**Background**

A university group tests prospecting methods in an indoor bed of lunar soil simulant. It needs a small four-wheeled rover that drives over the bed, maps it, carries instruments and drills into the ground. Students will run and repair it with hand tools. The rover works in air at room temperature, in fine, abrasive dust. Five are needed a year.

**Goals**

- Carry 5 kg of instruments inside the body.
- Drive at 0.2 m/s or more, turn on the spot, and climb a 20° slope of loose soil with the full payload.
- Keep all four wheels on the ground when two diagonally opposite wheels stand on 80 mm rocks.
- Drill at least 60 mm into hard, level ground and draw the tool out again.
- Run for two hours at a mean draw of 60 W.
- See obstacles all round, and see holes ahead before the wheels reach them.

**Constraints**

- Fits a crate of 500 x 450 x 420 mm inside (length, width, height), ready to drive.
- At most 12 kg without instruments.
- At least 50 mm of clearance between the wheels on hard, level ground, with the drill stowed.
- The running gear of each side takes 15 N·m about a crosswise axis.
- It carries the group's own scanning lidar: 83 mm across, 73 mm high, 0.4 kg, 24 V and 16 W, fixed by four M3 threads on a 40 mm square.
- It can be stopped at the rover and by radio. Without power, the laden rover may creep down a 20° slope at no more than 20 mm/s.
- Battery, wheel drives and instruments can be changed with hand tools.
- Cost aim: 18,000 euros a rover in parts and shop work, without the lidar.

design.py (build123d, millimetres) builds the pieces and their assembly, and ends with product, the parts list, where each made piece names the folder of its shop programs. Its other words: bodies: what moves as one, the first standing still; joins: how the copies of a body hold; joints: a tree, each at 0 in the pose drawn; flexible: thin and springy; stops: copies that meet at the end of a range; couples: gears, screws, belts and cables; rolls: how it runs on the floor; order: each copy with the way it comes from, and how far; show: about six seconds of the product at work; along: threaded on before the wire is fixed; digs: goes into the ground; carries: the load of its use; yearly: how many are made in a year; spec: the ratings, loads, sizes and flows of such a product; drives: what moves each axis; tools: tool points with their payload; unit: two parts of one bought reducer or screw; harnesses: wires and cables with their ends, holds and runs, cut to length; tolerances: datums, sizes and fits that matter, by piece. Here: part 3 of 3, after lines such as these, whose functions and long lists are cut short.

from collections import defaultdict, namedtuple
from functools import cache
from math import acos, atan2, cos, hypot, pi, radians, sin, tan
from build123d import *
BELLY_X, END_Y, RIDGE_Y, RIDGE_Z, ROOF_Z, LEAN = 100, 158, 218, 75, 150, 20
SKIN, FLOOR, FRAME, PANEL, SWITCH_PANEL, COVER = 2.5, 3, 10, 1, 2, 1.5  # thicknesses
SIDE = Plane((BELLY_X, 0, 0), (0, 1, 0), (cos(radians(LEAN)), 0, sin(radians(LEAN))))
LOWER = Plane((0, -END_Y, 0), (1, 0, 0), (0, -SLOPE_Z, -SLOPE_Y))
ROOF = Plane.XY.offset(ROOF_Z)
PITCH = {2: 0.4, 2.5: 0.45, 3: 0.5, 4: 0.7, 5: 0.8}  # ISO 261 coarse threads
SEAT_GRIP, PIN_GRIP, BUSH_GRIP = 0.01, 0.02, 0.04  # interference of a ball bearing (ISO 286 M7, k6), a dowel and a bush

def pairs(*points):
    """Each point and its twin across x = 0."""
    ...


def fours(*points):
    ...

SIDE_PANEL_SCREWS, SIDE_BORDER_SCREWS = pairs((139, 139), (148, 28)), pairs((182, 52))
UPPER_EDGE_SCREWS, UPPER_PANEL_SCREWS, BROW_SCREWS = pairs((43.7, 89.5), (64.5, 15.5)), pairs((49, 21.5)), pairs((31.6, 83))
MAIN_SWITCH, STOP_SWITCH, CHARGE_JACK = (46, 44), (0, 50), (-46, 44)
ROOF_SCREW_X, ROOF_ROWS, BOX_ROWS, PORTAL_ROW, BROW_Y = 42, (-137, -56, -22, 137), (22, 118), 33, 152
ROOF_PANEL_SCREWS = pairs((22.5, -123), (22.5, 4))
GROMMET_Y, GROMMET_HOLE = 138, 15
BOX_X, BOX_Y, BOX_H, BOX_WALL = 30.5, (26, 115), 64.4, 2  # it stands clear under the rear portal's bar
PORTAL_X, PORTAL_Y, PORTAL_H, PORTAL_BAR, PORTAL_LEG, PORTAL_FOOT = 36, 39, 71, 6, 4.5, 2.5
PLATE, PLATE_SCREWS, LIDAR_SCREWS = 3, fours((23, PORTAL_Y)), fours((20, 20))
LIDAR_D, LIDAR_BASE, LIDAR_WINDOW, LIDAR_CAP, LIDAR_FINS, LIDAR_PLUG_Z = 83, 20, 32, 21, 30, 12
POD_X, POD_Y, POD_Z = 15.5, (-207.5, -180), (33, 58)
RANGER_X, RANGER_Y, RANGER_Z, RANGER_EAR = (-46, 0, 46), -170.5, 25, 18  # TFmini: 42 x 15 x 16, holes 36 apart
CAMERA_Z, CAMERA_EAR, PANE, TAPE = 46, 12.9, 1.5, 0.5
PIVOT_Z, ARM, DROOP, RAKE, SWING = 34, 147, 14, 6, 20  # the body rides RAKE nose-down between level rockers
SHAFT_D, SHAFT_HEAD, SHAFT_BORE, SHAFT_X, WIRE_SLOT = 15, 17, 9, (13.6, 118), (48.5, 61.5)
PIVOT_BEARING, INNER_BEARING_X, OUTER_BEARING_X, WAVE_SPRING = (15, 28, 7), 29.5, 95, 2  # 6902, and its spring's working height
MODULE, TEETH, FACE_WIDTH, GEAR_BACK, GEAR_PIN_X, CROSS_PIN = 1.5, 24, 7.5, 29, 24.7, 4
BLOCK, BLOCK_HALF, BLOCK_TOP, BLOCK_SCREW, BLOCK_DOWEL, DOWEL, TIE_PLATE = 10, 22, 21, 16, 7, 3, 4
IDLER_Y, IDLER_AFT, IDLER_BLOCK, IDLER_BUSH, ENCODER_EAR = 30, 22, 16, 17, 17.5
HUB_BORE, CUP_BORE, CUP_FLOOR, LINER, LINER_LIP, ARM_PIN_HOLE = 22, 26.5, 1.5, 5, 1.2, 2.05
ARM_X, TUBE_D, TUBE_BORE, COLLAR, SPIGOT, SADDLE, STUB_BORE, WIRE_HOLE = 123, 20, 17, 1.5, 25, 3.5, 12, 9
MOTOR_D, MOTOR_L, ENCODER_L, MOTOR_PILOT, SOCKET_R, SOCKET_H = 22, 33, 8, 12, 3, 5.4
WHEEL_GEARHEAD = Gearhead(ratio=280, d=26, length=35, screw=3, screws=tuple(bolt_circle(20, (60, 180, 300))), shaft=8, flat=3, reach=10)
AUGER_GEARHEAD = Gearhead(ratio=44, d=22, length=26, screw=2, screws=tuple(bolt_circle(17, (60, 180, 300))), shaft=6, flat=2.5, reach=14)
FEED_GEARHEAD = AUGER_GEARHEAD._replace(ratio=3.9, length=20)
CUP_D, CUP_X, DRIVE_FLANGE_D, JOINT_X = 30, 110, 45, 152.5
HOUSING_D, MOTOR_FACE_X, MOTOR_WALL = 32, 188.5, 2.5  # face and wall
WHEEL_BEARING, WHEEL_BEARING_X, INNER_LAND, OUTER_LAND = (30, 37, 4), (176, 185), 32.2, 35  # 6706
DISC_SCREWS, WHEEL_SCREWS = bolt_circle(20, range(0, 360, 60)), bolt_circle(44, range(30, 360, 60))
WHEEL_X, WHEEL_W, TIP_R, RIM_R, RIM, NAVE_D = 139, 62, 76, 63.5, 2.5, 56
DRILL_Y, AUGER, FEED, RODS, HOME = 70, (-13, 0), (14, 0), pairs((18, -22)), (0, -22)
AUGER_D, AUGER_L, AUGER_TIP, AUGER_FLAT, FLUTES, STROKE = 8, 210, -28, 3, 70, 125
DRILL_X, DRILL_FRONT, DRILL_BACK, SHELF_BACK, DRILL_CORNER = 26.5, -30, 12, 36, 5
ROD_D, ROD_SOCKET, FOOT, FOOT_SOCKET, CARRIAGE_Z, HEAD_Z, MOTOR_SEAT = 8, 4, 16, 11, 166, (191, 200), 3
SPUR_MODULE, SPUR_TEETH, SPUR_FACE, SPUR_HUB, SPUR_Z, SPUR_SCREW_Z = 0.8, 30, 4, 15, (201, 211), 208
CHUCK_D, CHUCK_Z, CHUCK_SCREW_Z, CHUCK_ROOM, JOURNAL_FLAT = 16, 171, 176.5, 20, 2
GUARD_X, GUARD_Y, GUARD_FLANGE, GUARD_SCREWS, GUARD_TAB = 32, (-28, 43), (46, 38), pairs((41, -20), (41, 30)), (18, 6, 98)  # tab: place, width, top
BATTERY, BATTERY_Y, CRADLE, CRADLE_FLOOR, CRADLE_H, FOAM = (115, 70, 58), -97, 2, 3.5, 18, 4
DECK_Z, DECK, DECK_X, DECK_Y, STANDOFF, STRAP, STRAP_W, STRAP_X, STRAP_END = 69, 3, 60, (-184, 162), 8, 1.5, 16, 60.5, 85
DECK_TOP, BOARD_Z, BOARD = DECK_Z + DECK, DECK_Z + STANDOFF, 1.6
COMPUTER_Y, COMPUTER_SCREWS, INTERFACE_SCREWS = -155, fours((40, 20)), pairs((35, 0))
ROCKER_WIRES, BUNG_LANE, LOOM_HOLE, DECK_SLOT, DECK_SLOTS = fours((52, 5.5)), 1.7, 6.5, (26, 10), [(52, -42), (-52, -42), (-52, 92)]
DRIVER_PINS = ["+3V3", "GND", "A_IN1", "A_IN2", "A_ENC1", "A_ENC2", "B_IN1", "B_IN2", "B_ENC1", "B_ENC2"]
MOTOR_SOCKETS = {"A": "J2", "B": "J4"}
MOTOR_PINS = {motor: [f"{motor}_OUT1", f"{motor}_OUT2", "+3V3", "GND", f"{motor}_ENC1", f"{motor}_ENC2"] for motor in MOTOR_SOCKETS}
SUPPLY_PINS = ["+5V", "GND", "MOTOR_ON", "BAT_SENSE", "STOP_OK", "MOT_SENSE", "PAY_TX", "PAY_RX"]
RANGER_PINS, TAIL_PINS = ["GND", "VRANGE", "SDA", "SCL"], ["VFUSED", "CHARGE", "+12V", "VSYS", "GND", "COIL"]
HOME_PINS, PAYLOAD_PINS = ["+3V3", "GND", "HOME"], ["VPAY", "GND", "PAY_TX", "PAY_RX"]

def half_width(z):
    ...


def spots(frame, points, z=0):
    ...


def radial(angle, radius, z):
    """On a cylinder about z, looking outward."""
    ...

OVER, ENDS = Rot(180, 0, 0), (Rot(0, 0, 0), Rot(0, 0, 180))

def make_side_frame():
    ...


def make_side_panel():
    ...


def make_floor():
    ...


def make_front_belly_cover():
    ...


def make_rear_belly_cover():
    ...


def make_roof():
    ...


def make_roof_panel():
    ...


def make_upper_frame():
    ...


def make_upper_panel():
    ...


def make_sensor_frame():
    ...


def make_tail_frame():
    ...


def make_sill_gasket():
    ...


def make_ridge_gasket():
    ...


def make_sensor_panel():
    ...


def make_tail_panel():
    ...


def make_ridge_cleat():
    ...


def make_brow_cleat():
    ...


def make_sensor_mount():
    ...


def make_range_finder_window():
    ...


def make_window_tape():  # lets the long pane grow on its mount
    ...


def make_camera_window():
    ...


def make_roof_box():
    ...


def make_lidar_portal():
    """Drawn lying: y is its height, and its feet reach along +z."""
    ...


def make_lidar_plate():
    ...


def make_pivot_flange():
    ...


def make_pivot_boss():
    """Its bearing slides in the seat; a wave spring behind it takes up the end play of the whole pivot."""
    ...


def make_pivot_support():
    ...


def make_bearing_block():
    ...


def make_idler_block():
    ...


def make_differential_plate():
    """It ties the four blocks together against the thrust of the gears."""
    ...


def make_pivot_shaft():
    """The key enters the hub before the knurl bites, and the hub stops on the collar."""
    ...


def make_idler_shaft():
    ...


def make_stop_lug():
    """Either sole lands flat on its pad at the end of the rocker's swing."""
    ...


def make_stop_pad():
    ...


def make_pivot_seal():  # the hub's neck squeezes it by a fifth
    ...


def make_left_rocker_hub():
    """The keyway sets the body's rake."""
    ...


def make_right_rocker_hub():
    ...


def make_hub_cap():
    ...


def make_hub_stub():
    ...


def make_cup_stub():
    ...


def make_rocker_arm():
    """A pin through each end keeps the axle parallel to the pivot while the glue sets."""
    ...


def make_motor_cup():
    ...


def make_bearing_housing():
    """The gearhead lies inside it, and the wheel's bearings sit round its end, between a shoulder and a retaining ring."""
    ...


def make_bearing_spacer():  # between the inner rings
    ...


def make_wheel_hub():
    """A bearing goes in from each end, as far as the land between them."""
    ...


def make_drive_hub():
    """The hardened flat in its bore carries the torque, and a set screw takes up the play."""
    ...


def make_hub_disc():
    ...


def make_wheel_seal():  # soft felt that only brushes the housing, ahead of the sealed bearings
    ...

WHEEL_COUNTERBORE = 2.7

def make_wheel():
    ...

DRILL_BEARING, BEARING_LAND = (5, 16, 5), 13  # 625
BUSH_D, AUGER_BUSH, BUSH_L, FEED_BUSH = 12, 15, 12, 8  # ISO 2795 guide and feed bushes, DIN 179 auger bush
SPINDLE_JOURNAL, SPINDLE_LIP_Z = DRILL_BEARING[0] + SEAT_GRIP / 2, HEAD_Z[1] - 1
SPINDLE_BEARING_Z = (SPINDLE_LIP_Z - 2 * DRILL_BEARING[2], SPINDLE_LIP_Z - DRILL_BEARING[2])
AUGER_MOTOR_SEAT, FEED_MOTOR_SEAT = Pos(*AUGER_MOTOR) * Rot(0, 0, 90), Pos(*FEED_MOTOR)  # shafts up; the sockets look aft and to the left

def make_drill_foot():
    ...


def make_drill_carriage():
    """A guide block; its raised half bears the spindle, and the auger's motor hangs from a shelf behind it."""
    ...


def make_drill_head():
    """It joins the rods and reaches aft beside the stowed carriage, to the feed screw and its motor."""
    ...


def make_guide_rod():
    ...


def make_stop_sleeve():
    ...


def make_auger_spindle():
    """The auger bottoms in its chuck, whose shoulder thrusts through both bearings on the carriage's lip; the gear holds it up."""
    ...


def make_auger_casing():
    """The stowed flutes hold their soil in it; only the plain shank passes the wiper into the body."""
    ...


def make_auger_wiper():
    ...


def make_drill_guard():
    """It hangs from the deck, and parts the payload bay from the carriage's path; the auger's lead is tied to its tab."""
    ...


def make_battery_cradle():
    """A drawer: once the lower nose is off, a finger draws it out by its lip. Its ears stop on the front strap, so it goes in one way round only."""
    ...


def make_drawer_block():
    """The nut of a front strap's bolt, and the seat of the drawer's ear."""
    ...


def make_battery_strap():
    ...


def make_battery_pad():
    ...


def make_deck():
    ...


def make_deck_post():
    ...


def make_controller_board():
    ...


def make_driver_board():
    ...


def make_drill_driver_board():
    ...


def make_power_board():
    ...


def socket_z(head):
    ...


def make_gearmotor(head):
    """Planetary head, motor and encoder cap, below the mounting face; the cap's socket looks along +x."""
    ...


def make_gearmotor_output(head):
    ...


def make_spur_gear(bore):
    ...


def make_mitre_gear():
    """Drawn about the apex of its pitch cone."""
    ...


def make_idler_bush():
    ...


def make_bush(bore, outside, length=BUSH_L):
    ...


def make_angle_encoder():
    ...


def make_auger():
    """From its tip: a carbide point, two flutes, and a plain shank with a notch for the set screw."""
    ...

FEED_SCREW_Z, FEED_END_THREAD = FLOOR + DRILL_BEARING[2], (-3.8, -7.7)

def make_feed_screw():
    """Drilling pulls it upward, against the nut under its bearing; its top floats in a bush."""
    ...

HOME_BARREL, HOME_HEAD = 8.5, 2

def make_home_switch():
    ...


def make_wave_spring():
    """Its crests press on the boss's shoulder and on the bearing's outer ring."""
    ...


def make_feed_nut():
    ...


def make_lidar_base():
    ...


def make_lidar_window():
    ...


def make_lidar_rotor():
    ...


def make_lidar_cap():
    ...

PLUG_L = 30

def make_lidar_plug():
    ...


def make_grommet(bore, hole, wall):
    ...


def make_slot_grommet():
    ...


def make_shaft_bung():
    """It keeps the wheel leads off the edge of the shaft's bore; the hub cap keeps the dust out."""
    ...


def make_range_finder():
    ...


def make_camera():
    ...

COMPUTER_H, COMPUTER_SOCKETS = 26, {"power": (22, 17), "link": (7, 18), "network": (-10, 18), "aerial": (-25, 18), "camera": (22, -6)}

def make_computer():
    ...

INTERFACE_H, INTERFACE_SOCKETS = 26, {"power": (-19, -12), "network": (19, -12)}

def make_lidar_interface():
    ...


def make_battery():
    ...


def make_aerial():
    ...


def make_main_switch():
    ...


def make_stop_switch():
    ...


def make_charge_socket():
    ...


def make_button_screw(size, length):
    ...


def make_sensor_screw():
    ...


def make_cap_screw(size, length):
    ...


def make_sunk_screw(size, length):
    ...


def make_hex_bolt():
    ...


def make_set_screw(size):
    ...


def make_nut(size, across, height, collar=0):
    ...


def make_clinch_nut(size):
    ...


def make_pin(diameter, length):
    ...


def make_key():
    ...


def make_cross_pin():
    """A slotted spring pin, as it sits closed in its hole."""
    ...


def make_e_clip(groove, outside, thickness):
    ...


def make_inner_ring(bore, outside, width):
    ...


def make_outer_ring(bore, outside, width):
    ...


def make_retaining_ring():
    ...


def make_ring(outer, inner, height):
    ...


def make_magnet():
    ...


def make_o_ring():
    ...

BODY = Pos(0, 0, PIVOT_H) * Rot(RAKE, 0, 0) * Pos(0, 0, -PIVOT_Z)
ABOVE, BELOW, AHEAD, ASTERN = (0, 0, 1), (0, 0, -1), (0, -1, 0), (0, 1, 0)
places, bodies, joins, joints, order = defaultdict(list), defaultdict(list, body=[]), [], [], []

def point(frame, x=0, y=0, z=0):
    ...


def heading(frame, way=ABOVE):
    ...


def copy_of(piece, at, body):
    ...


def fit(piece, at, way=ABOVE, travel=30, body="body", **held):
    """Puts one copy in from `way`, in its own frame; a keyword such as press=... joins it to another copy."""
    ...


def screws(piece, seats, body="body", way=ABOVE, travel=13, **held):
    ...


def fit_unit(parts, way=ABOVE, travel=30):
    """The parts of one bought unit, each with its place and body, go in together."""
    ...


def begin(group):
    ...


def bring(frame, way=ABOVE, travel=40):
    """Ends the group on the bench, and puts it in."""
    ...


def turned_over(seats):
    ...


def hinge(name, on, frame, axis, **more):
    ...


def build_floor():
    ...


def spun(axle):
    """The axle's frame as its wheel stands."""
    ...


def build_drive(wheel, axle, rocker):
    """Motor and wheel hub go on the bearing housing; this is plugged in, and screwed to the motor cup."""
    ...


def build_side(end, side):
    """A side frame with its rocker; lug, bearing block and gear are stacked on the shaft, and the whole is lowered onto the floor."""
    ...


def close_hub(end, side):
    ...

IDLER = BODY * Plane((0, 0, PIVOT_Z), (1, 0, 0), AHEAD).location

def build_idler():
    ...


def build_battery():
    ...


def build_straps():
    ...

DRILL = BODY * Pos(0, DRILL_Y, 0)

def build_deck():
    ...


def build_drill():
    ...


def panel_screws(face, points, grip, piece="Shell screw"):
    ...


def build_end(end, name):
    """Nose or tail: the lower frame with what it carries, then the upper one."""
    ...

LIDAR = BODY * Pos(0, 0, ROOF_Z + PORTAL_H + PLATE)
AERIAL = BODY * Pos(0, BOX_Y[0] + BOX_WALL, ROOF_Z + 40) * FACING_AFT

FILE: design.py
def build_roof():
    roof = BODY * ROOF.location
    begin("roof")
    fit("Roof", roof)
    fit("Roof panel", roof * Pos(0, 0, -SKIN), BELOW)
    panel_screws(roof, ROOF_PANEL_SCREWS, SKIN + PANEL)
    bring(roof, travel=70)
    screws("Shell screw", spots(roof, pairs(*((ROOF_SCREW_X, y) for y in ROOF_ROWS)) + fours((BROW_SCREWS[0][0], BROW_Y))))
    begin("roof box")
    box = fit("Roof box", roof * Pos(0, DRILL_Y))
    fit("Aerial", AERIAL, ASTERN, 55, glue=box)
    bring(roof, travel=70)
    screws("Long shell screw", spots(roof, pairs(*((ROOF_SCREW_X, y) for y in BOX_ROWS)), BOX_WALL))
    for end in ENDS:
        fit("Lidar portal", roof * end * Pos(0, PORTAL_Y) * Rot(90, 0, 0), ASTERN, 70)
    screws("Long shell screw", spots(roof, fours((ROOF_SCREW_X, PORTAL_ROW)), PORTAL_FOOT))
    begin("lidar")
    fit("Lidar plate", LIDAR)
    window = LIDAR * Pos(0, 0, LIDAR_BASE)
    fit_unit([("Lidar base", LIDAR, "body"), ("Lidar window", window, "body"), ("Lidar rotor", window, "lidar rotor"),
              ("Lidar cap", window * Pos(0, 0, LIDAR_WINDOW), "body")])
    screws("Cap screw, thread lock", turned_over(spots(LIDAR, LIDAR_SCREWS, -PLATE)))
    bring(LIDAR)
    screws("Shell screw", spots(LIDAR, PLATE_SCREWS))
    fit("Lidar plug", LIDAR * radial(90, LIDAR_D / 2, LIDAR_PLUG_Z), press="Lidar base-1")  # it latches in its socket
    fit("Grommet", roof * Pos(0, GROMMET_Y), snap="Roof-1")
    hinge("lidar rotor", "body", LIDAR * Pos(0, 0, LIDAR_BASE), heading(LIDAR))


def close_side(end):
    """The panel goes down over the pivot's boss and into its recess; behind it lie the fuse, the plugs and the boards."""
    wall = BODY * end * SIDE.location
    order.append({"put": [copy_of("Side panel", wall, "body")],
                  "path": [[far * v for v in heading(wall, way)] for far, way in ((8, ABOVE), (55, ASTERN), (30, ABOVE))]})
    screws("Shell screw", spots(wall, SIDE_PANEL_SCREWS))


SIDES, axles = ("left", "right"), {}
build_floor()
for end, side in zip(ENDS, SIDES):
    build_side(end, side)
build_idler()
build_straps()
build_deck()
wheel_motors = {wheel: build_drive(wheel, *axles[wheel]) for wheel in axles}
for end, side in zip(ENDS, SIDES):
    close_hub(end, side)
build_battery()
feed_motor, auger_motor = build_drill()
for end, name in zip(ENDS, ("nose", "tail")):
    build_end(end, name)
build_roof()
for end in ENDS:
    close_side(end)
for wheel, (axle, _) in axles.items():
    fit("Wheel", spun(axle) * Pos(0, 0, WHEEL_X), travel=70, body=wheel)
    screws("Wheel screw, thread lock", spots(spun(axle), WHEEL_SCREWS, WHEEL_X + WHEEL_W - WHEEL_COUNTERBORE), wheel)


# ---- Wiring
# VBAT, 21.6 V 6.5 A, 10 A at peak: from the battery, which has a 12 A fuse of its own (Battery lead).
# VSYS, 21.6 V 3.1 A: VBAT through a 5 A blade fuse and the main switch (Tail loom). It feeds the converters, through 1 A the payload's socket
# (which also has a serial port of the controller), and through 2 A the interface box, which makes the lidar's 24 V (Lidar supply, Lidar cable).
# VMOT, 21.6 V 3.4 A, 6.9 A with all six bridges at their limits: VBAT through a 10 A blade fuse, a MOSFET that ramps up after the 10 A relay has closed,
# that relay, and 4 A for each driver board (Driver supplies). The controller reads VMOT back.
# +12V, 1.3 A: TPS5430 on the power board, for the computer (Computer supply) and the relay's coil; the computer feeds the camera (Camera cable).
# +5V, 0.6 A: TPS5430 on the power board, for the controller (Controller supply) and, through a 0.75 A polyfuse, the three range finders on its I2C bus (Range finder loom).
# +3V3, 0.15 A: AMS1117 on the controller, for its chips, the motors' encoders, the rocker encoder (Rocker encoder lead) and the drill's home switch (Home lead).
# Each gearmotor has a DRV8871, limited to 1.22 A (the auger's to 1.48 A, the feed's to 0.53 A), and its encoder a timer of the controller (Driver signals): the left wheels on
# Driver board-1, the right wheels on Driver board-2 (wheel leads), feed and auger on the Drill driver board (Feed lead, Auger lead).
# The stop switch (Tail loom) turns off relay and MOSFET, and clears a latch on the controller, which only a new start command sets.
# The operator's stop by radio, or a lost link, turns them off too.
# There are no brakes: without VMOT a relay on each driver board shorts its motors, so the rover can only creep. The feed screw locks itself.
LEFT = (1, 0, 0)
COLOURS = ["brown", "red", "orange", "yellow", "green", "blue", "violet", "grey", "white", "pink"]


def header(board, ref, **more):
    return {"board": board, "ref": ref, **more}


def terminal(copy, by, frame, at, out=ABOVE, row=LEFT, **more):
    return {"on": copy, "by": by, "at": point(frame, *at), "out": heading(frame, out), "row": heading(frame, row), **more}


def hold(frame, at, along, **how):
    return {**how, "at": point(frame, *at), "along": heading(frame, along)}


def on_rail(side, y, z=134):
    """Polyimide tape on the top rail of a side frame."""
    return hold(BODY, (side * (half_width(z) - FRAME / cos(radians(LEAN)) - 2), y, z), ASTERN, by="tape", on=f"Side frame-{1 if side > 0 else 2}")


def led(*points, frame=BODY):
    return [point(frame, *p) for p in points]


def wire(net, start, end, gauge, amps=0.02):
    colour = "black" if net == "GND" else "red" if net[0] in "+V" else COLOURS[int(start.split(".")[1]) % 8 + 2]
    return [net, start, end, f"AWG{gauge} {colour} {'silicone' if gauge < 20 else 'PTFE'}", amps]


def jumper(name, start, end, run, nets, gauge, amps=0.02, **holds):
    """Wires from pin to like pin between two ends; a few thin ones are twisted, thick ones sleeved."""
    via = ["a", *run, "b"]
    return {"name": name, "after": "@deck", "ends": {"a": start, "b": end}, "holds": holds,
            "runs": [{"via": via, "cover": "twisted" if gauge > 20 else "braid"} if len(nets) < 5 else via],
            "wires": [wire(net, f"a.{pin}", f"b.{pin}", gauge, amps if pin < 3 else 0.02) for pin, net in enumerate(nets, 1)]}


def motor_lead(name, board, channel, motor, head, face, run, after, **holds):
    """Six wires with a plug at each end; the motor's housing goes on after threading."""
    driver = header(DRIVER_BOARDS[board], MOTOR_SOCKETS[channel], keyed="label")
    socket = terminal(motor[0], "JST PH 6", face, (SOCKET_R, 0, socket_z(head)), LEFT, ASTERN, fitted_in_place=True, keyed="label")
    return {**jumper(name, driver, socket, run, MOTOR_PINS[channel], 26, 0.85, **holds), "after": after}


def on_computer(socket, by, **more):
    return terminal("Computer-1", by, BODY * Pos(0, COMPUTER_Y, DECK_TOP), (*COMPUTER_SOCKETS[socket], COMPUTER_H), **more)


def on_interface(spot, by):
    return terminal("Lidar interface-1", by, BODY * Pos(0, GROMMET_Y, DECK_TOP), (*spot, INTERFACE_H))


def wheel_lead(wheel):
    """It is threaded from the deck through the hollow shaft and down the arm while hub and cup are open; a coil in the arm lets the drive come out."""
    axle, _ = axles[wheel]
    side, aft = (1 if v > 0 else -1 for v in (heading(axle)[0], axle.position.Y))
    k, grommet, lane = 1 if side > 0 else 2, (side * ROCKER_WIRES[0][0], aft * ROCKER_WIRES[0][1]), aft * BUNG_LANE
    coil = [(102 - 7 * n, 6.3 * cos(n * pi / 2), ARM_X + 6.3 * sin(n * pi / 2)) for n in range(9)]
    run = [70, *led((side * 33, 3 * aft - 21, 102), (side * 47, 4 * aft - 14, 99), (side * 51, 5 * aft - 3, 85)), "deck", 100,
           *led((side * 53, lane, 46), (side * 56, lane, 37), (side * 64, lane, 33), (side * 90, lane, 33)), "shaft",
           195, *led((ARM - 12, 0, ARM_X), (ARM - 28, 3.4, ARM_X), *coil, (29, 3.4, ARM_X), (14, 0, ARM_X - 2.5), frame=axle)]
    return motor_lead(f"{wheel.capitalize()} lead", k - 1, "AB"[aft > 0], wheel_motors[wheel], WHEEL_GEARHEAD, axle * Pos(0, 0, MOTOR_FACE_X), run, "@deck",
                      shaft=hold(BODY, (side * (SHAFT_X[1] - 2), lane, PIVOT_Z), LEFT, by=f"Shaft bung-{k}", after=f"Shaft bung-{k}"),
                      deck=hold(BODY, (*grommet, DECK_Z + DECK / 2), ABOVE, by=f"Lead grommet-{ROCKER_WIRES.index(grommet) + 1}"))


def auger_lead():
    """It stands in an arch between the guard's tab and the motor, and rolls as the carriage goes down."""
    run = [75, *led((8, -14, 108), (30, -12, 120)), "post", 130, *led((40, 45, 116), (34, 80, 92), (22, 100, 76), (18, 109, 80)), "tab",
           125, *led((18, 110, 150), (2, 109, 168), (-13, 107, 156)), "carriage", 22, *led((-13, 104, 137))]
    return motor_lead("Auger lead", 2, "B", auger_motor, AUGER_GEARHEAD, DRILL * AUGER_MOTOR_SEAT * Pos(0, 0, HEAD_Z[1] - MOTOR_SEAT), run, "@drill",
                      post=on_rail(1, 6, 120), tab=hold(DRILL, (GUARD_TAB[0], GUARD_Y[1] - 1.5, GUARD_TAB[2] - 5), ABOVE, tie="Drill guard-1"),
                      carriage=hold(DRILL * AUGER_MOTOR_SEAT, (MOTOR_D / 2 + 1.5, 0, 149), ABOVE, tie=auger_motor[0]))


def feed_lead():
    run = [85, *led((6, -21, 112), (27, -16, 127)), "post", 110, *led((40, 45, 126), (38, 78, 132), (31, 92, 139))]
    return motor_lead("Feed lead", 2, "A", feed_motor, FEED_GEARHEAD, DRILL * FEED_MOTOR_SEAT * Pos(0, 0, HEAD_Z[1] - MOTOR_SEAT), run, "@drill",
                      post=on_rail(1, 6, 127))


def home_lead():
    switch = terminal("Home switch-1", "lead", DRILL, (*HOME, HEAD_Z[1] + HOME_HEAD), pitch=0.9)
    run = [125, *led((-38, -80, 108), (-42, -40, 118)), "post", 105, *led((-38, 24, 124), (-25, 33, 142), (-23, 34, 175)), "head",
           42, *led((-15, 40, 207), (-6, 45, 209))]
    return {**jumper("Home lead", header(CONTROLLER_BOARD, "J9", keyed="label"), switch, run, HOME_PINS, 28, post=on_rail(-1, 0, 120),
                     head=hold(DRILL, (-19, DRILL_FRONT - 1.2, HEAD_Z[1] - 3), ABOVE, by="tape", on="Drill head-1")), "after": "@drill"}

def ranger_loom():
    sockets = {f"r{k}": terminal(f"Range finder-{k}", "JST GH 4", BODY, (x, RANGER_Y + 4, RANGER_Z), ASTERN, keyed="label") for k, x in enumerate(RANGER_X, 1)}
    return {"name": "Range finder loom", "after": "Camera-1",
            "ends": {"controller": header("Controller board-1", "J5", after="@lower nose", keyed="label"), **sockets},
            "holds": {"fork": hold(BODY, (-50, -148, 56), BELOW)},
            "runs": [["controller", 95, *led((-32, -119, 102), (-46, -134, 96), (-50, -147, 76)), "fork"], ["fork", 50, *led((-48, -145, 32)), "r1"],
                     ["fork", 80, *led((-38, -144, 38), (-8, -144, 27)), "r2"], ["fork", 125, *led((-38, -143, 42), (0, -141, 36), (38, -144, 27)), "r3"]],
            "wires": [wire(net, f"controller.{4 * k + pin}", f"{name}.{pin}", 28, 0.12 if pin < 3 else 0.02) for k, name in enumerate(sockets)
                      for pin, net in enumerate(RANGER_PINS, 1)]}


def tail_loom():
    """It lies on the deck and goes down behind its end, clear of the payload bay."""
    panel = BODY * ENDS[1] * LOWER.location * Pos(0, 0, -SKIN)
    tabs = lambda part, at, depth, pitch: terminal(f"{part}-1", "solder", panel, (at[0], at[1] + 1.5, -depth), ASTERN, pitch=pitch)
    circuits = (("main", 20, 3.1), ("charge", 22, 2), ("stop", 24, 0.05))
    return {"name": "Tail loom", "after": "Charge socket nut-1",
            "ends": {"power": header("Power board-1", "J2", after="@lower tail"), "main": tabs("Main switch", MAIN_SWITCH, 15.5, 7),
                     "stop": tabs("Stop switch", STOP_SWITCH, 19.5, 6), "charge": tabs("Charge socket", CHARGE_JACK, 11.5, 4)},
            "holds": {"deck": hold(BODY, (45, 125, DECK_TOP + 2.6), ASTERN, by="tape", on="Deck-1", after="@lower tail"),
                      "fork": hold(BODY, (43, 162, 80), ASTERN)},
            "runs": [["power", 135, *led((38, 38, 110), (45, 58, 100), (46, 90, 78)), "deck", 38, "fork"],
                     ["fork", 135, *led((30, 184, 88), (-10, 190, 90), (-40, 189, 78)), "main"],
                     ["fork", 75, *led((32, 183, 82), (8, 188, 76)), "stop"], ["fork", 55, *led((46, 182, 76), (46, 186, 60)), "charge"]],
            "wires": [wire(net, f"power.{k + 1}", f"{circuits[k % 3][0]}.{k // 3 + 1}", *circuits[k % 3][1:]) for k, net in enumerate(TAIL_PINS)]}


def cable(name, kind, d, start, end, run, after, **holds):
    return {"name": name, "after": after, "ends": {"a": start, "b": end}, "holds": holds, "runs": [["a", *run, "b"]],
            "cables": [{"kind": kind, "d": d, "from": "a", "to": "b"}]}


POWER_BOARD, CONTROLLER_BOARD, DRIVER_BOARDS = "Power board-1", "Controller board-1", ("Driver board-1", "Driver board-2", "Drill driver board-1")
harnesses = [
    *map(wheel_lead, axles), auger_lead(), feed_lead(), home_lead(), ranger_loom(), tail_loom(),
    {**jumper("Battery lead", header(POWER_BOARD, "J1"), terminal("Battery-1", "lead", BODY, (48, BATTERY_Y + BATTERY[1] / 2, 50), ASTERN, pitch=2.5),
              [130, *led((32, -13, 116), (41, -32, 113), (50, -42, 88), (52, -43, 68), (50, -49, 53))], ["GND", "VBAT"], 16, 6.5), "after": "@battery"},
    *(jumper(f"Driver supply {k}", header(POWER_BOARD, f"J{k + 2}", keyed="label"), header(DRIVER_BOARDS[k - 1], "J3", keyed="label"), [length, *led(*way)],
             [f"VMOT{k}>VMOT", "GND"], 22, 1.7)
      for k, (length, way) in enumerate(((45, [(19.5, -19, 102)]), (60, [(-10, -15, 100), (-34, -28, 100)]),
                                         (62, [(8, -17, 100), (6, -30, 102), (-5, -31, 99)])), 1)),
    *(jumper(f"Driver signals {k}", header(CONTROLLER_BOARD, f"J{k + 1}", keyed="label"), header(DRIVER_BOARDS[k - 1], "J1", keyed="label"),
             [38, *led((x, -70.5, 101))], [f"{group}_{net}>{net}" if "_" in net else net for net in DRIVER_PINS], 28)
      for k, (group, x) in enumerate((("L", 29.5), ("R", -29.5), ("D", 0)), 1)),
    jumper("Controller supply", header(POWER_BOARD, "J6"), header(CONTROLLER_BOARD, "J1"), [140, *led((-14, -16, 106), (8, -52, 110), (35, -90, 106))],
           SUPPLY_PINS, 24, 0.6),
    jumper("Computer supply", header(POWER_BOARD, "J7"), on_computer("power", "JST PH 2"),
           [95, *led((-31, -14, 110), (-36, -40, 130)), "rail", 115, *led((-20, -105, 128), (16, -132, 116))], ["+12V", "GND"], 24, 1.3,
           rail=on_rail(-1, -70, 132)),
    jumper("Computer link", header(CONTROLLER_BOARD, "J6"), on_computer("link", "JST GH 3"), [50, *led((10, -120, 106), (8, -131, 110))],
           ["GND", "TX>RX", "RX>TX"], 28),
    jumper("Lidar supply", header(POWER_BOARD, "J8", keyed="label"), on_interface(INTERFACE_SOCKETS["power"], "JST XH 2"),
           [130, *led((-27, 34, 100), (-37, 46, 108), (-37, 100, 112), (-23, 121, 113))], ["VLIDAR", "GND"], 24, 0.8),
    jumper("Rocker encoder lead", header(CONTROLLER_BOARD, "J7"),
           terminal("Rocker encoder-1", "lead", IDLER, (0, 14.5, IDLER_Y + IDLER_BLOCK + 8), ASTERN, pitch=0.9),
           [145, *led((-41, -92, 100), (-49, -65, 94), (-52, -48, 72), (-44, -50, 60), (-10, -54, 59))], ["+3V3", "GND", "ANGLE"], 26),
    cable("Camera cable", "USB cable", 2.6, terminal("Camera-1", "JST GH 4", BODY, (0, POD_Y[1] + 4, CAMERA_Z), ASTERN),
          on_computer("camera", "JST GH 4", after="@lower nose"),
          [80, *led((8, -155, 46), (35, -151, 48)), "edge", 80, *led((47, -161, 104), (35, -161, 118))], "Camera-1",
          edge=hold(BODY, (46.5, -158, DECK_Z + DECK / 2), ABOVE, by="tape", on="Deck-1", after="@lower nose")),
    cable("Lidar network cable", "Cat6", 3.6, on_interface(INTERFACE_SOCKETS["network"], "JST GH 8"), on_computer("network", "JST GH 8"),
          [100, *led((24, 118, 124), (36, 90, 133)), "aft", 112, "fore", 120, *led((24, -95, 133), (-6, -128, 125))], "@deck", aft=on_rail(1, 55),
          fore=on_rail(1, -55)),
    cable("Aerial cable", "coax", 1.13, on_computer("aerial", "U.FL", exit=heading(BODY, ASTERN)),
          terminal("Aerial-1", "U.FL", AERIAL, (0, 0, 0.8), exit=heading(BODY, BELOW)),
          [135, *led((-27, -115, 108), (-33, -60, 136)), "rail", 130, *led((-30, 16, 130), (-14, 26, 126), (-6, 33, 140), (0, 32, 165))], "@drill",
          rail=on_rail(-1, -15, 139)),
    cable("Lidar cable", "hybrid sensor cable", 6, terminal("Lidar base-1", "push-pull", LIDAR, (0, LIDAR_D / 2 + PLUG_L, LIDAR_PLUG_Z), ASTERN,
            drawn="Lidar plug-1"), on_interface((0, 0), "lead"),
          [135, *led((0, 103, 231), (0, 127, 213), (0, 139, 188)), "roof", 51], "Lidar plug-1",
          roof=hold(BODY, (0, GROMMET_Y, ROOF_Z - SKIN / 2), ABOVE, by="Grommet-1")),
]

if __name__ == "__main__":
    assembly = Compound(children=[
        *[at * make_floor() for at in places["Floor"]],  # Floor
        *[at * make_clinch_nut(3) for at in places["Payload nut"]],  # Payload nut
        *[at * make_button_screw(3, 6) for at in places["Payload screw, thread lock"]],  # Payload screw, thread lock
        *[at * make_stop_pad() for at in places["Stop pad"]],  # Stop pad
        *[at * make_pivot_support() for at in places["Pivot support"]],  # Pivot support
        *[at * make_bearing_block() for at in places["Bearing block"]],  # Bearing block
        *[at * make_outer_ring(*PIVOT_BEARING) for at in places["Pivot bearing outer ring"]],  # Pivot bearing outer ring
        *[at * make_inner_ring(*PIVOT_BEARING) for at in places["Pivot bearing inner ring"]],  # Pivot bearing inner ring
        *[at * make_pin(DOWEL, 8) for at in places["Dowel"]],  # Dowel
        *[at * make_button_screw(4, 10) for at in places["Block screw, thread lock"]],  # Block screw, thread lock
        *[at * make_cap_screw(3, 8) for at in places["Cap screw, thread lock"]],  # Cap screw, thread lock
        *[at * make_side_frame() for at in places["Side frame"]],  # Side frame
        *[at * make_button_screw(2.5, 8) for at in places["Shell screw"]],  # Shell screw
        *[at * make_pivot_boss() for at in places["Pivot boss"]],  # Pivot boss
        *[at * make_pivot_flange() for at in places["Pivot flange"]],  # Pivot flange
        *[at * make_wave_spring() for at in places["Wave spring"]],  # Wave spring
        *[at * make_pivot_seal() for at in places["Pivot seal"]],  # Pivot seal
        *[at * make_stop_lug() for at in places["Stop lug"]],  # Stop lug
        *[at * make_mitre_gear() for at in places["Mitre gear"]],  # Mitre gear
        *[at * make_ring(19, SHAFT_D + 0.1, INNER_BEARING_X - GEAR_BACK) for at in places["Gear shim"]],  # Gear shim
        *[at * make_left_rocker_hub() for at in places["Left rocker hub"]],  # Left rocker hub
        *[at * make_right_rocker_hub() for at in places["Right rocker hub"]],  # Right rocker hub
        *[at * make_hub_stub() for at in places["Hub stub"]],  # Hub stub
        *[at * make_pivot_shaft() for at in places["Pivot shaft"]],  # Pivot shaft
        *[at * make_key() for at in places["Shaft key"]],  # Shaft key
        *[at * make_shaft_bung() for at in places["Shaft bung"]],  # Shaft bung
        *[at * make_ring(WIRE_HOLE - 0.1, 7, LINER) for at in places["Cable bush"]],  # Cable bush
        *[at * make_ring(STUB_BORE - 0.1, 10.4, LINER) for at in places["Stub bush"]],  # Stub bush
        *[at * make_rocker_arm() for at in places["Rocker arm"]],  # Rocker arm
        *[at * make_pin(2, TUBE_D) for at in places["Arm pin"]],  # Arm pin
        *[at * make_motor_cup() for at in places["Motor cup"]],  # Motor cup
        *[at * make_cup_stub() for at in places["Cup stub"]],  # Cup stub
        *[at * make_bearing_housing() for at in places["Bearing housing"]],  # Bearing housing
        *[at * make_pin(2, 6) for at in places["Flange dowel"]],  # Flange dowel
        *[at * make_gearmotor(WHEEL_GEARHEAD) for at in places["Wheel gearmotor"]],  # Wheel gearmotor
        *[at * make_gearmotor_output(WHEEL_GEARHEAD) for at in places["Wheel gearmotor shaft"]],  # Wheel gearmotor shaft
        *[at * make_sunk_screw(3, 6) for at in places["Motor screw M3, thread lock"]],  # Motor screw M3, thread lock
        *[at * make_sunk_screw(2, 6) for at in places["Motor screw M2, thread lock"]],  # Motor screw M2, thread lock
        *[at * make_wheel_hub() for at in places["Wheel hub"]],  # Wheel hub
        *[at * make_drive_hub() for at in places["Drive hub"]],  # Drive hub
        *[at * make_outer_ring(*WHEEL_BEARING) for at in places["Wheel bearing outer ring"]],  # Wheel bearing outer ring
        *[at * make_inner_ring(*WHEEL_BEARING) for at in places["Wheel bearing inner ring"]],  # Wheel bearing inner ring
        *[at * make_bearing_spacer() for at in places["Bearing spacer"]],  # Bearing spacer
        *[at * make_retaining_ring() for at in places["Retaining ring"]],  # Retaining ring
        *[at * make_set_screw(3) for at in places["Set screw M3, thread lock"]],  # Set screw M3, thread lock
        *[at * make_set_screw(4) for at in places["Set screw M4, thread lock"]],  # Set screw M4, thread lock
        *[at * make_wheel_seal() for at in places["Wheel seal"]],  # Wheel seal
        *[at * make_o_ring() for at in places["Flange O-ring"]],  # Flange O-ring
        *[at * make_cap_screw(2, 6) for at in places["Flange screw, thread lock"]],  # Flange screw, thread lock
        *[at * make_hub_disc() for at in places["Hub disc"]],  # Hub disc
        *[at * make_sunk_screw(2.5, 6) for at in places["Disc screw, thread lock"]],  # Disc screw, thread lock
        *[at * make_cross_pin() for at in places["Cross pin"]],  # Cross pin
        *[at * make_hub_cap() for at in places["Hub cap"]],  # Hub cap
        *[at * make_idler_block() for at in places["Idler block"]],  # Idler block
        *[at * make_idler_bush() for at in places["Idler bush"]],  # Idler bush
        *[at * make_idler_shaft() for at in places["Idler shaft"]],  # Idler shaft
        *[at * make_magnet() for at in places["Encoder magnet"]],  # Encoder magnet
        *[at * make_angle_encoder() for at in places["Rocker encoder"]],  # Rocker encoder
        *[at * make_e_clip(12, 23, 1.3) for at in places["Idler clip"]],  # Idler clip
        *[at * make_differential_plate() for at in places["Differential plate"]],  # Differential plate
        *[at * make_battery_pad() for at in places["Battery pad"]],  # Battery pad
        *[at * make_battery_strap() for at in places["Battery strap"]],  # Battery strap
        *[at * make_clinch_nut(5) for at in places["Foot nut"]],  # Foot nut
        *[at * make_clinch_nut(3) for at in places["Deck nut"]],  # Deck nut
        *[at * make_drawer_block() for at in places["Drawer block"]],  # Drawer block
        *[at * make_front_belly_cover() for at in places["Front belly cover"]],  # Front belly cover
        *[at * make_hex_bolt() for at in places["Hexagon bolt, thread lock"]],  # Hexagon bolt, thread lock
        *[at * make_deck() for at in places["Deck"]],  # Deck
        *[at * make_ring(4.2, 2.5, STANDOFF) for at in places["Standoff"]],  # Standoff
        *[at * make_grommet(2.5, LOOM_HOLE, DECK) for at in places["Lead grommet"]],  # Lead grommet
        *[at * make_slot_grommet() for at in places["Slot grommet"]],  # Slot grommet
        *[at * make_drill_guard() for at in places["Drill guard"]],  # Drill guard
        *[at * make_deck_post() for at in places["Deck post"]],  # Deck post
        *[at * make_controller_board() for at in places["Controller board"]],  # Controller board
        *[at * make_driver_board() for at in places["Driver board"]],  # Driver board
        *[at * make_drill_driver_board() for at in places["Drill driver board"]],  # Drill driver board
        *[at * make_power_board() for at in places["Power board"]],  # Power board
        *[at * make_computer() for at in places["Computer"]],  # Computer
        *[at * make_button_screw(3, 6) for at in places["Deck screw"]],  # Deck screw
        *[at * make_lidar_interface() for at in places["Lidar interface"]],  # Lidar interface
        *[at * make_rear_belly_cover() for at in places["Rear belly cover"]],  # Rear belly cover
        *[at * make_battery_cradle() for at in places["Battery cradle"]],  # Battery cradle
        *[at * make_battery() for at in places["Battery"]],  # Battery
        *[at * make_button_screw(3, 10) for at in places["Drawer screw"]],  # Drawer screw
        *[at * make_drill_foot() for at in places["Drill foot"]],  # Drill foot
        *[at * make_auger_casing() for at in places["Auger casing"]],  # Auger casing
        *[at * make_auger_wiper() for at in places["Auger wiper"]],  # Auger wiper
        *[at * make_bush(AUGER_D + 0.2, AUGER_BUSH) for at in places["Auger bush"]],  # Auger bush
        *[at * make_outer_ring(*DRILL_BEARING) for at in places["Feed bearing outer ring"]],  # Feed bearing outer ring
        *[at * make_inner_ring(*DRILL_BEARING) for at in places["Feed bearing inner ring"]],  # Feed bearing inner ring
        *[at * make_guide_rod() for at in places["Guide rod"]],  # Guide rod
        *[at * make_sunk_screw(4, 10) for at in places["Rod screw, thread lock"]],  # Rod screw, thread lock
        *[at * make_drill_carriage() for at in places["Drill carriage"]],  # Drill carriage
        *[at * make_bush(ROD_D + 0.06, BUSH_D + BUSH_GRIP) for at in places["Guide bush"]],  # Guide bush
        *[at * make_gearmotor(AUGER_GEARHEAD) for at in places["Auger gearmotor"]],  # Auger gearmotor
        *[at * make_gearmotor_output(AUGER_GEARHEAD) for at in places["Auger gearmotor shaft"]],  # Auger gearmotor shaft
        *[at * make_gearmotor(FEED_GEARHEAD) for at in places["Feed gearmotor"]],  # Feed gearmotor
        *[at * make_gearmotor_output(FEED_GEARHEAD) for at in places["Feed gearmotor shaft"]],  # Feed gearmotor shaft
        *[at * make_spur_gear(AUGER_GEARHEAD.shaft) for at in places["Motor gear"]],  # Motor gear
        *[at * make_spur_gear(DRILL_BEARING[0]) for at in places["Spindle gear"]],  # Spindle gear
        *[at * make_auger_spindle() for at in places["Auger spindle"]],  # Auger spindle
        *[at * make_outer_ring(*DRILL_BEARING) for at in places["Spindle bearing outer ring"]],  # Spindle bearing outer ring
        *[at * make_inner_ring(*DRILL_BEARING) for at in places["Spindle bearing inner ring"]],  # Spindle bearing inner ring
        *[at * make_ring(8, DRILL_BEARING[0] + 0.1, SPUR_Z[0] - SPINDLE_LIP_Z) for at in places["Spindle shim"]],  # Spindle shim
        *[at * make_magnet() for at in places["Home magnet"]],  # Home magnet
        *[at * make_home_switch() for at in places["Home switch"]],  # Home switch
        *[at * make_bush(DRILL_BEARING[0] + 0.06, FEED_BUSH + BUSH_GRIP, FEED_BUSH) for at in places["Feed bush"]],  # Feed bush
        *[at * make_feed_nut() for at in places["Feed nut"]],  # Feed nut
        *[at * make_feed_screw() for at in places["Feed screw"]],  # Feed screw
        *[at * make_nut(4, 7, 2) for at in places["Thrust nut, thread lock"]],  # Thrust nut, thread lock
        *[at * make_stop_sleeve() for at in places["Stop sleeve"]],  # Stop sleeve
        *[at * make_drill_head() for at in places["Drill head"]],  # Drill head
        *[at * make_auger() for at in places["Auger"]],  # Auger
        *[at * make_sill_gasket() for at in places["Sill gasket"]],  # Sill gasket
        *[at * make_ridge_gasket() for at in places["Ridge gasket"]],  # Ridge gasket
        *[at * make_sensor_frame() for at in places["Sensor frame"]],  # Sensor frame
        *[at * make_sensor_panel() for at in places["Sensor panel"]],  # Sensor panel
        *[at * make_sensor_mount() for at in places["Sensor mount"]],  # Sensor mount
        *[at * make_button_screw(2.5, 10) for at in places["Long shell screw"]],  # Long shell screw
        *[at * make_nut(2.5, 5, 2, 0.75) for at in places["Lock nut"]],  # Lock nut
        *[at * make_range_finder() for at in places["Range finder"]],  # Range finder
        *[at * make_sensor_screw() for at in places["Sensor screw"]],  # Sensor screw
        *[at * make_camera() for at in places["Camera"]],  # Camera
        *[at * make_window_tape() for at in places["Window tape"]],  # Window tape
        *[at * make_range_finder_window() for at in places["Range finder window"]],  # Range finder window
        *[at * make_camera_window() for at in places["Camera window"]],  # Camera window
        *[at * make_ridge_cleat() for at in places["Ridge cleat"]],  # Ridge cleat
        *[at * make_upper_frame() for at in places["Upper frame"]],  # Upper frame
        *[at * make_upper_panel() for at in places["Upper panel"]],  # Upper panel
        *[at * make_brow_cleat() for at in places["Brow cleat"]],  # Brow cleat
        *[at * make_tail_frame() for at in places["Tail frame"]],  # Tail frame
        *[at * make_tail_panel() for at in places["Tail panel"]],  # Tail panel
        *[at * make_main_switch() for at in places["Main switch"]],  # Main switch
        *[at * make_nut(20, 23, 2.5) for at in places["Main switch nut"]],  # Main switch nut
        *[at * make_stop_switch() for at in places["Stop switch"]],  # Stop switch
        *[at * make_nut(16, 19, 2.5) for at in places["Stop switch nut"]],  # Stop switch nut
        *[at * make_charge_socket() for at in places["Charge socket"]],  # Charge socket
        *[at * make_nut(8, 10, 2) for at in places["Charge socket nut"]],  # Charge socket nut
        *[at * make_roof() for at in places["Roof"]],  # Roof
        *[at * make_roof_panel() for at in places["Roof panel"]],  # Roof panel
        *[at * make_roof_box() for at in places["Roof box"]],  # Roof box
        *[at * make_aerial() for at in places["Aerial"]],  # Aerial
        *[at * make_lidar_portal() for at in places["Lidar portal"]],  # Lidar portal
        *[at * make_lidar_plate() for at in places["Lidar plate"]],  # Lidar plate
        *[at * make_lidar_base() for at in places["Lidar base"]],  # Lidar base
        *[at * make_lidar_window() for at in places["Lidar window"]],  # Lidar window
        *[at * make_lidar_rotor() for at in places["Lidar rotor"]],  # Lidar rotor
        *[at * make_lidar_cap() for at in places["Lidar cap"]],  # Lidar cap
        *[at * make_lidar_plug() for at in places["Lidar plug"]],  # Lidar plug
        *[at * make_grommet(6, GROMMET_HOLE, SKIN) for at in places["Grommet"]],  # Grommet
        *[at * make_side_panel() for at in places["Side panel"]],  # Side panel
        *[at * make_wheel() for at in places["Wheel"]],  # Wheel
        *[at * make_cap_screw(2.5, 12) for at in places["Wheel screw, thread lock"]],  # Wheel screw, thread lock
    ])


def made(material, finish, *names, **more):
    return {name: {"folder": name.lower().replace(" ", "_"), "material": material, "finish": finish, **more} for name in names}


def bought(name, material, finish, grams, *threads):
    return {"bought": name, "material": material, "finish": finish, "grams": grams, **({"threads": list(threads)} if threads else {})}


def thread(male, size, pitch, start, end, at=(0, 0)):
    return {"male": male, "d": size, "pitch": pitch, "from": [*at, start], "to": [*at, end]}


def gearmotor_pieces(kind, head, grams):
    name = f"DC gear motor, 24 V 14 W, suppressed, with {head.ratio}:1 planetary head of {head.d} mm and magnetic encoder"
    threads = (thread(False, head.screw, PITCH[head.screw], 0, -4.5, at) for at in head.screws)
    return {f"{kind} gearmotor": bought(name, "steel", "stainless steel", grams, *threads),
            f"{kind} gearmotor shaft": bought(name, "steel", "stainless steel", 6)}


LIDAR_UNIT, FEED_UNIT = "scanning lidar OS-1, 24 V 16 W, with motor and encoder", "lead screw Tr8x2 x 211 with machined ends and flanged brass nut"
THIN_BEARING = "sealed thin-section ball bearing 6706-2RS, 30 x 37 x 4"
STANDARD = {"Shell screw": "ISO7380 M2.5x8", "Long shell screw": "ISO7380 M2.5x10", "Deck screw": "ISO7380 M3x6", "Block screw, thread lock": "ISO7380 M4x10",
            "Payload screw, thread lock": "ISO7380 M3x6", "Drawer screw": "ISO7380 M3x10", "Flange screw, thread lock": "ISO4762 M2x6",
            "Wheel screw, thread lock": "ISO4762 M2.5x12", "Cap screw, thread lock": "ISO4762 M3x8", "Disc screw, thread lock": "ISO10642 M2.5x6",
            "Motor screw M2, thread lock": "ISO10642 M2x6", "Motor screw M3, thread lock": "ISO10642 M3x6", "Rod screw, thread lock": "ISO10642 M4x10",
            "Hexagon bolt, thread lock": "ISO4017 M5x12", "Set screw M3, thread lock": "ISO4026 M3x5", "Set screw M4, thread lock": "ISO4026 M4x5",
            "Sensor screw": "TAPPING 2.2x6.5", "Lock nut": "ISO10511 M2.5", "Foot nut": "CLINCH M5", "Deck nut": "CLINCH M3", "Payload nut": "CLINCH M3",
            "Standoff": "STANDOFF M2.5x8", "Dowel": "ISO2338 3x8", "Flange dowel": "ISO2338 2x6", "Arm pin": "ISO2338 2x20",
            "Thrust nut, thread lock": "ISO4035 M4", "Idler clip": "DIN6799 12", "Home magnet": "MAGNET 6x3",
            **{f"{kind} bearing {race} ring": f"BEARING {size}" for kind, size in (("Pivot", 6902), ("Spindle", 625), ("Feed", 625))
               for race in ("outer", "inner")}}

product = {
    "name": "Lunar prospecting rover (four-wheeled mobile robot)",
    "yearly": 5,
    "pieces": {
        **made("aluminium 6061-T6", "aluminium", "Side frame", "Floor", "Roof", "Upper frame", "Sensor frame", "Tail frame", "Ridge cleat", "Brow cleat",
               "Lidar portal", "Lidar plate", "Pivot flange", "Pivot boss", "Pivot support",
               "Bearing block", "Idler block", "Differential plate", "Stop lug", "Left rocker hub", "Right rocker hub", "Hub cap", "Hub stub", "Cup stub",
               "Motor cup", "Bearing housing", "Bearing spacer", "Wheel hub", "Hub disc", "Drill foot", "Drill carriage", "Drill head", "Stop sleeve",
               "Deck post", "Drawer block"),
        **made("aluminium 5052-H32", "aluminium", "Deck", "Battery strap", "Drill guard"),
        **made("stainless steel 420", "stainless steel", "Pivot shaft", "Drive hub"),
        **made("stainless steel 303", "stainless steel", "Idler shaft", "Auger spindle", "Auger casing"),
        **made("hardened shaft steel", "steel", "Guide rod"),
        **made("phenolic laminate", "#2e2f33 plastic", "Side panel", "Upper panel", "Roof panel", "Sensor panel", "Tail panel", "Front belly cover",
               "Rear belly cover", "Rocker arm"),
        **made("PA12", "#ece9df plastic", "Wheel"),
        **made("PA12", "black plastic", "Roof box", "Sensor mount", "Battery cradle"),
        **made("acrylic", "clear", "Range finder window", "Camera window"),
        **made("felt", "black felt", "Pivot seal", "Wheel seal", "Auger wiper"),
        **made("rubber NBR", "black rubber", "Stop pad"),
        **made("foam", "black foam", "Battery pad", "Window tape", "Sill gasket", "Ridge gasket"),
        **made("FR4", "green plastic", "Controller board", "Driver board", "Drill driver board", "Power board"),
        **gearmotor_pieces("Wheel", WHEEL_GEARHEAD, 165),
        **gearmotor_pieces("Auger", AUGER_GEARHEAD, 125),
        **gearmotor_pieces("Feed", FEED_GEARHEAD, 110),
        **{name: bought(f"spur gear, module {SPUR_MODULE}, {SPUR_TEETH} teeth, bore {bore}, with tapped hub", "steel C45", "blackened steel", 20,
                        {"male": False, "d": 3, "pitch": PITCH[3], "from": [SPUR_HUB / 2, 0, z], "to": [bore / 2, 0, z]})
           for name, bore in (("Motor gear", AUGER_GEARHEAD.shaft), ("Spindle gear", DRILL_BEARING[0])) for z in [SPUR_SCREW_Z - SPUR_Z[0]]},
        "Wheel bearing outer ring": bought(THIN_BEARING, "bearing steel 100Cr6", "steel", 5),
        "Wheel bearing inner ring": bought(THIN_BEARING, "bearing steel 100Cr6", "steel", 3),
        "Retaining ring": {**bought("light flat-wire snap ring for a 30 mm shaft", "spring steel", "steel", 0.7), "flexible": True},
        "Wave spring": {**bought("wave washer for a 28 mm bearing, 3.3 high when free, 67 N at 2", "spring steel", "steel", 0.5), "flexible": True},
        "Shaft key": bought("parallel key DIN 6885 A, 3 x 3 x 10", "stainless steel", "stainless steel", 0.7),
        "Spindle shim": bought("bearing shim ring 5 x 8 x 2", "stainless steel", "stainless steel", 0.5),
        "Feed bush": bought("sintered bronze bush 5 x 8 x 8", "sintered bronze", "bronze", 1.6),
        "Home switch": bought("Hall sensor in an M5 barrel, 3.3 V, open drain, with leads", "stainless steel", "stainless steel", 2,
                              thread(True, 5, PITCH[5], 0, -HOME_BARREL)),
        "Mitre gear": bought("mitre gear, module 1.5, 24 teeth, bore 15, cross-drilled 4 under a tooth gap, then case-hardened",
                             "case-hardening steel 16MnCr5", "blackened steel", 57),
        "Gear shim": bought("bearing shim ring 15 x 19 x 0.5", "stainless steel", "stainless steel", 0.4),
        "Idler bush": bought("flanged PTFE-lined bush ISO 3547, 15 x 17 x 12", "bronze", "bronze", 6),
        "Cross pin": bought("slotted spring pin ISO 8752, 4 x 22", "spring steel", "blackened steel", 1.3),
        "Guide bush": bought("sintered bronze bush 8 x 12 x 12", "sintered bronze", "bronze", 5),
        "Auger bush": bought("hardened drill bush DIN 179, 8.2 x 15 x 12", "steel", "steel", 11),
        "Auger": bought("carbide-tipped masonry auger 8 x 210, 70 of flute, notched shank", "steel", "stainless steel", 73),
        "Feed screw": bought(FEED_UNIT, "stainless steel", "stainless steel", 43, thread(True, 4, PITCH[4], *FEED_END_THREAD)),
        "Feed nut": bought(FEED_UNIT, "brass", "brass", 13),
        "Encoder magnet": bought("diametrically magnetised disc magnet 6 x 3, N35", "NdFeB", "nickel", 0.6),
        "Rocker encoder": bought("absolute magnetic angle encoder, 12 bit, 3.3 V, analogue output, with leads", "PBT", "black plastic", 9),
        "Lidar base": bought(LIDAR_UNIT, "aluminium", "#1b1b20 paint", 120, *(thread(False, 3, PITCH[3], 0, 8, at) for at in LIDAR_SCREWS)),
        "Lidar window": bought(LIDAR_UNIT, "PC", "#0c0c0e plastic", 20),
        "Lidar rotor": bought(LIDAR_UNIT, "aluminium", "black paint", 160),
        "Lidar cap": bought(LIDAR_UNIT, "aluminium", "aluminium", 100),
        "Lidar plug": bought("moulded push-pull plug of the lidar cable", "TPU", "black plastic", 12),
        "Lidar interface": bought("lidar interface box, 18-36 V 1 W, with regulator, gigabit Ethernet and cable", "aluminium", "black paint", 110),
        "Grommet": bought("split rubber grommet 6 x 15", "rubber", "black rubber", 1),
        "Lead grommet": bought("rubber cable grommet 2.5 x 6.5", "rubber", "black rubber", 0.3),
        "Cable bush": bought("rubber cable bush 7 x 9 x 5", "rubber", "black rubber", 0.2),
        "Stub bush": bought("rubber cable bush 10.4 x 12 x 5", "rubber", "black rubber", 0.2),
        "Slot grommet": bought("oval rubber grommet for a 26 x 10 slot", "rubber", "black rubber", 0.8),
        "Shaft bung": bought("split rubber cable gland insert for a 9 mm bore, two holes of 2.5", "rubber", "black rubber", 0.5),
        "Range finder": bought("single-point lidar TFmini I2C, 5 V 0.6 W", "ABS", "black plastic", 5),
        "Camera": bought("USB camera module 20 x 20 with M12 lens, 5 V 1 W", "ABS", "black plastic", 18),
        "Computer": bought("embedded computer module on carrier, with wireless LAN and heat spreader, 12 V 15 W", "aluminium", "dark grey paint", 240),
        "Aerial": bought("self-adhesive 2.4 GHz antenna with U.FL socket", "PET", "black plastic", 1),
        "Battery": bought("lithium-ion battery 6S3P, 21.6 V 7.5 Ah 162 Wh, with protection board, thermistor and 12 A fuse",
                          "lithium-ion cells", "blue plastic", 1050),
        "Main switch": bought("round rocker switch 20 mm, 30 V 16 A", "PA6", "black plastic", 7, thread(True, 20, 1, 0, -8)),
        "Stop switch": bought("latching stop button 16 mm with low 29 mm mushroom, normally closed, 30 V 2 A", "PA6", "black plastic", 14,
                              thread(True, 16, 1, 0, -8)),
        "Charge socket": bought("panel barrel socket 5.5 x 2.1, 30 V 5 A", "PBT", "black plastic", 3, thread(True, 8, 1, 0, -8)),
        "Main switch nut": bought("panel nut M20x1", "PA6", "black plastic", 1, thread(False, 20, 1, 0, 2.5)),
        "Stop switch nut": bought("panel nut M16x1", "brass", "nickel", 2, thread(False, 16, 1, 0, 2.5)),
        "Charge socket nut": bought("panel nut M8x1", "brass", "nickel", 0.6, thread(False, 8, 1, 0, 2)),
        "Flange O-ring": {"bought": "ORING 26.5x1.5"},
        **{name: {"bought": size, "finish": "stainless steel"} for name, size in STANDARD.items()},
    },
    "bodies": bodies,
    "joins": joins,
    "joints": joints,
    "stops": [{"joint": "left rocker", "at": SWING, "between": ["Stop lug-1", "Stop pad-3"]},
              {"joint": "left rocker", "at": -SWING, "between": ["Stop lug-1", "Stop pad-1"]},
              {"joint": "feed", "at": 0, "between": ["Drill carriage-1", "Drill head-1"]},
              {"joint": "feed", "at": STROKE, "between": ["Drill carriage-1", "Stop sleeve-1"]}],
    "couples": [{"follows": "idler", "drive": "left rocker", "ratio": -1, "between": ["Mitre gear-3", "Mitre gear-1"]},
                {"follows": "right rocker", "drive": "idler", "ratio": 1, "between": ["Mitre gear-2", "Mitre gear-3"]},
                {"follows": "feed screw", "drive": "feed", "ratio": -180, "between": ["Feed screw-1", "Feed nut-1"], "unit": True},
                {"follows": "auger motor", "drive": "auger", "ratio": -1, "between": ["Motor gear-1", "Spindle gear-1"]},
                {"follows": "feed motor", "drive": "feed screw", "ratio": -1, "between": ["Motor gear-2", "Spindle gear-2"]}],
    # The motor gives 18.4 mN m an amp, and 14.5 mN m without end; peaks are at the drivers' limits, speeds at 21.6 V.
    # The feed's 0.53 A make 30 mN m at its screw and 32 N at the auger, well under what lifts a wheel. The lidar's motor is rated by estimate
    "drives": [*({"joint": wheel, "by": motor, "rated": 3.0, "peak": 4.5, "speed": 169} for wheel, motor in wheel_motors.items()),
               {"joint": "feed", "by": feed_motor, "rated": 32, "peak": 32, "speed": 10},
               {"joint": "auger", "by": auger_motor, "rated": 0.45, "peak": 0.9, "speed": 1080},
               {"joint": "lidar rotor", "by": ["Lidar base-1", "Lidar rotor-1"], "rated": 0.01, "peak": 0.03, "speed": 3600}],
    "tools": [{"on": "Floor-1", "at": point(BODY, 0, 130, FLOOR), "payload_kg": 5}],  # the bay round the drill guard, with six nuts in its floor
    "rolls": {"along": list(AHEAD), "wheels": [[wheel, f"Wheel-{k}"] for k, wheel in enumerate(axles, 1)]},
    "digs": ["Auger-1"],
    "carries": [{"on": ["Floor-1"], "newtons": 49}],  # 5 kg of instruments
    "tolerances": {"Pivot shaft": {"features": [{"at": [SHAFT_D / 2, 0, OUTER_BEARING_X - SHAFT_X[0]], "size": "h6"}]},
                   "Bearing housing": {"features": [{"at": [(WHEEL_BEARING[0] + SEAT_GRIP) / 2, 0, WHEEL_BEARING_X[1] - JOINT_X], "size": "h6"}]},
                   "Auger spindle": {"features": [{"at": [SPINDLE_JOURNAL / 2, 0, SPINDLE_BEARING_Z[1] - CHUCK_Z], "size": "h6"}]},
                   "together": [["Floor", block] for block in ("Pivot support", "Bearing block", "Idler block")]},
    "harnesses": harnesses,
    "order": order,
    "show": [{"move": {"roll": 300, "lidar rotor": 1440}, "seconds": 1.5},
             {"move": {"left rocker": 12}, "seconds": 0.6}, {"move": {"left rocker": -12}, "seconds": 0.9}, {"move": {"left rocker": 0}, "seconds": 0.5},
             {"move": {"feed": STROKE, "auger": 1440}, "seconds": 2, "steady": True}, {"move": {"feed": 0, "auger": 2160}, "seconds": 1}],
    "spec": {"size": [402, 439, 376], "grams": 10000, "volts": 21.6, "watts": 60, "run_hours": 2, "loads": [{"joint": "left rocker", "newton_metres": 15}]},
}
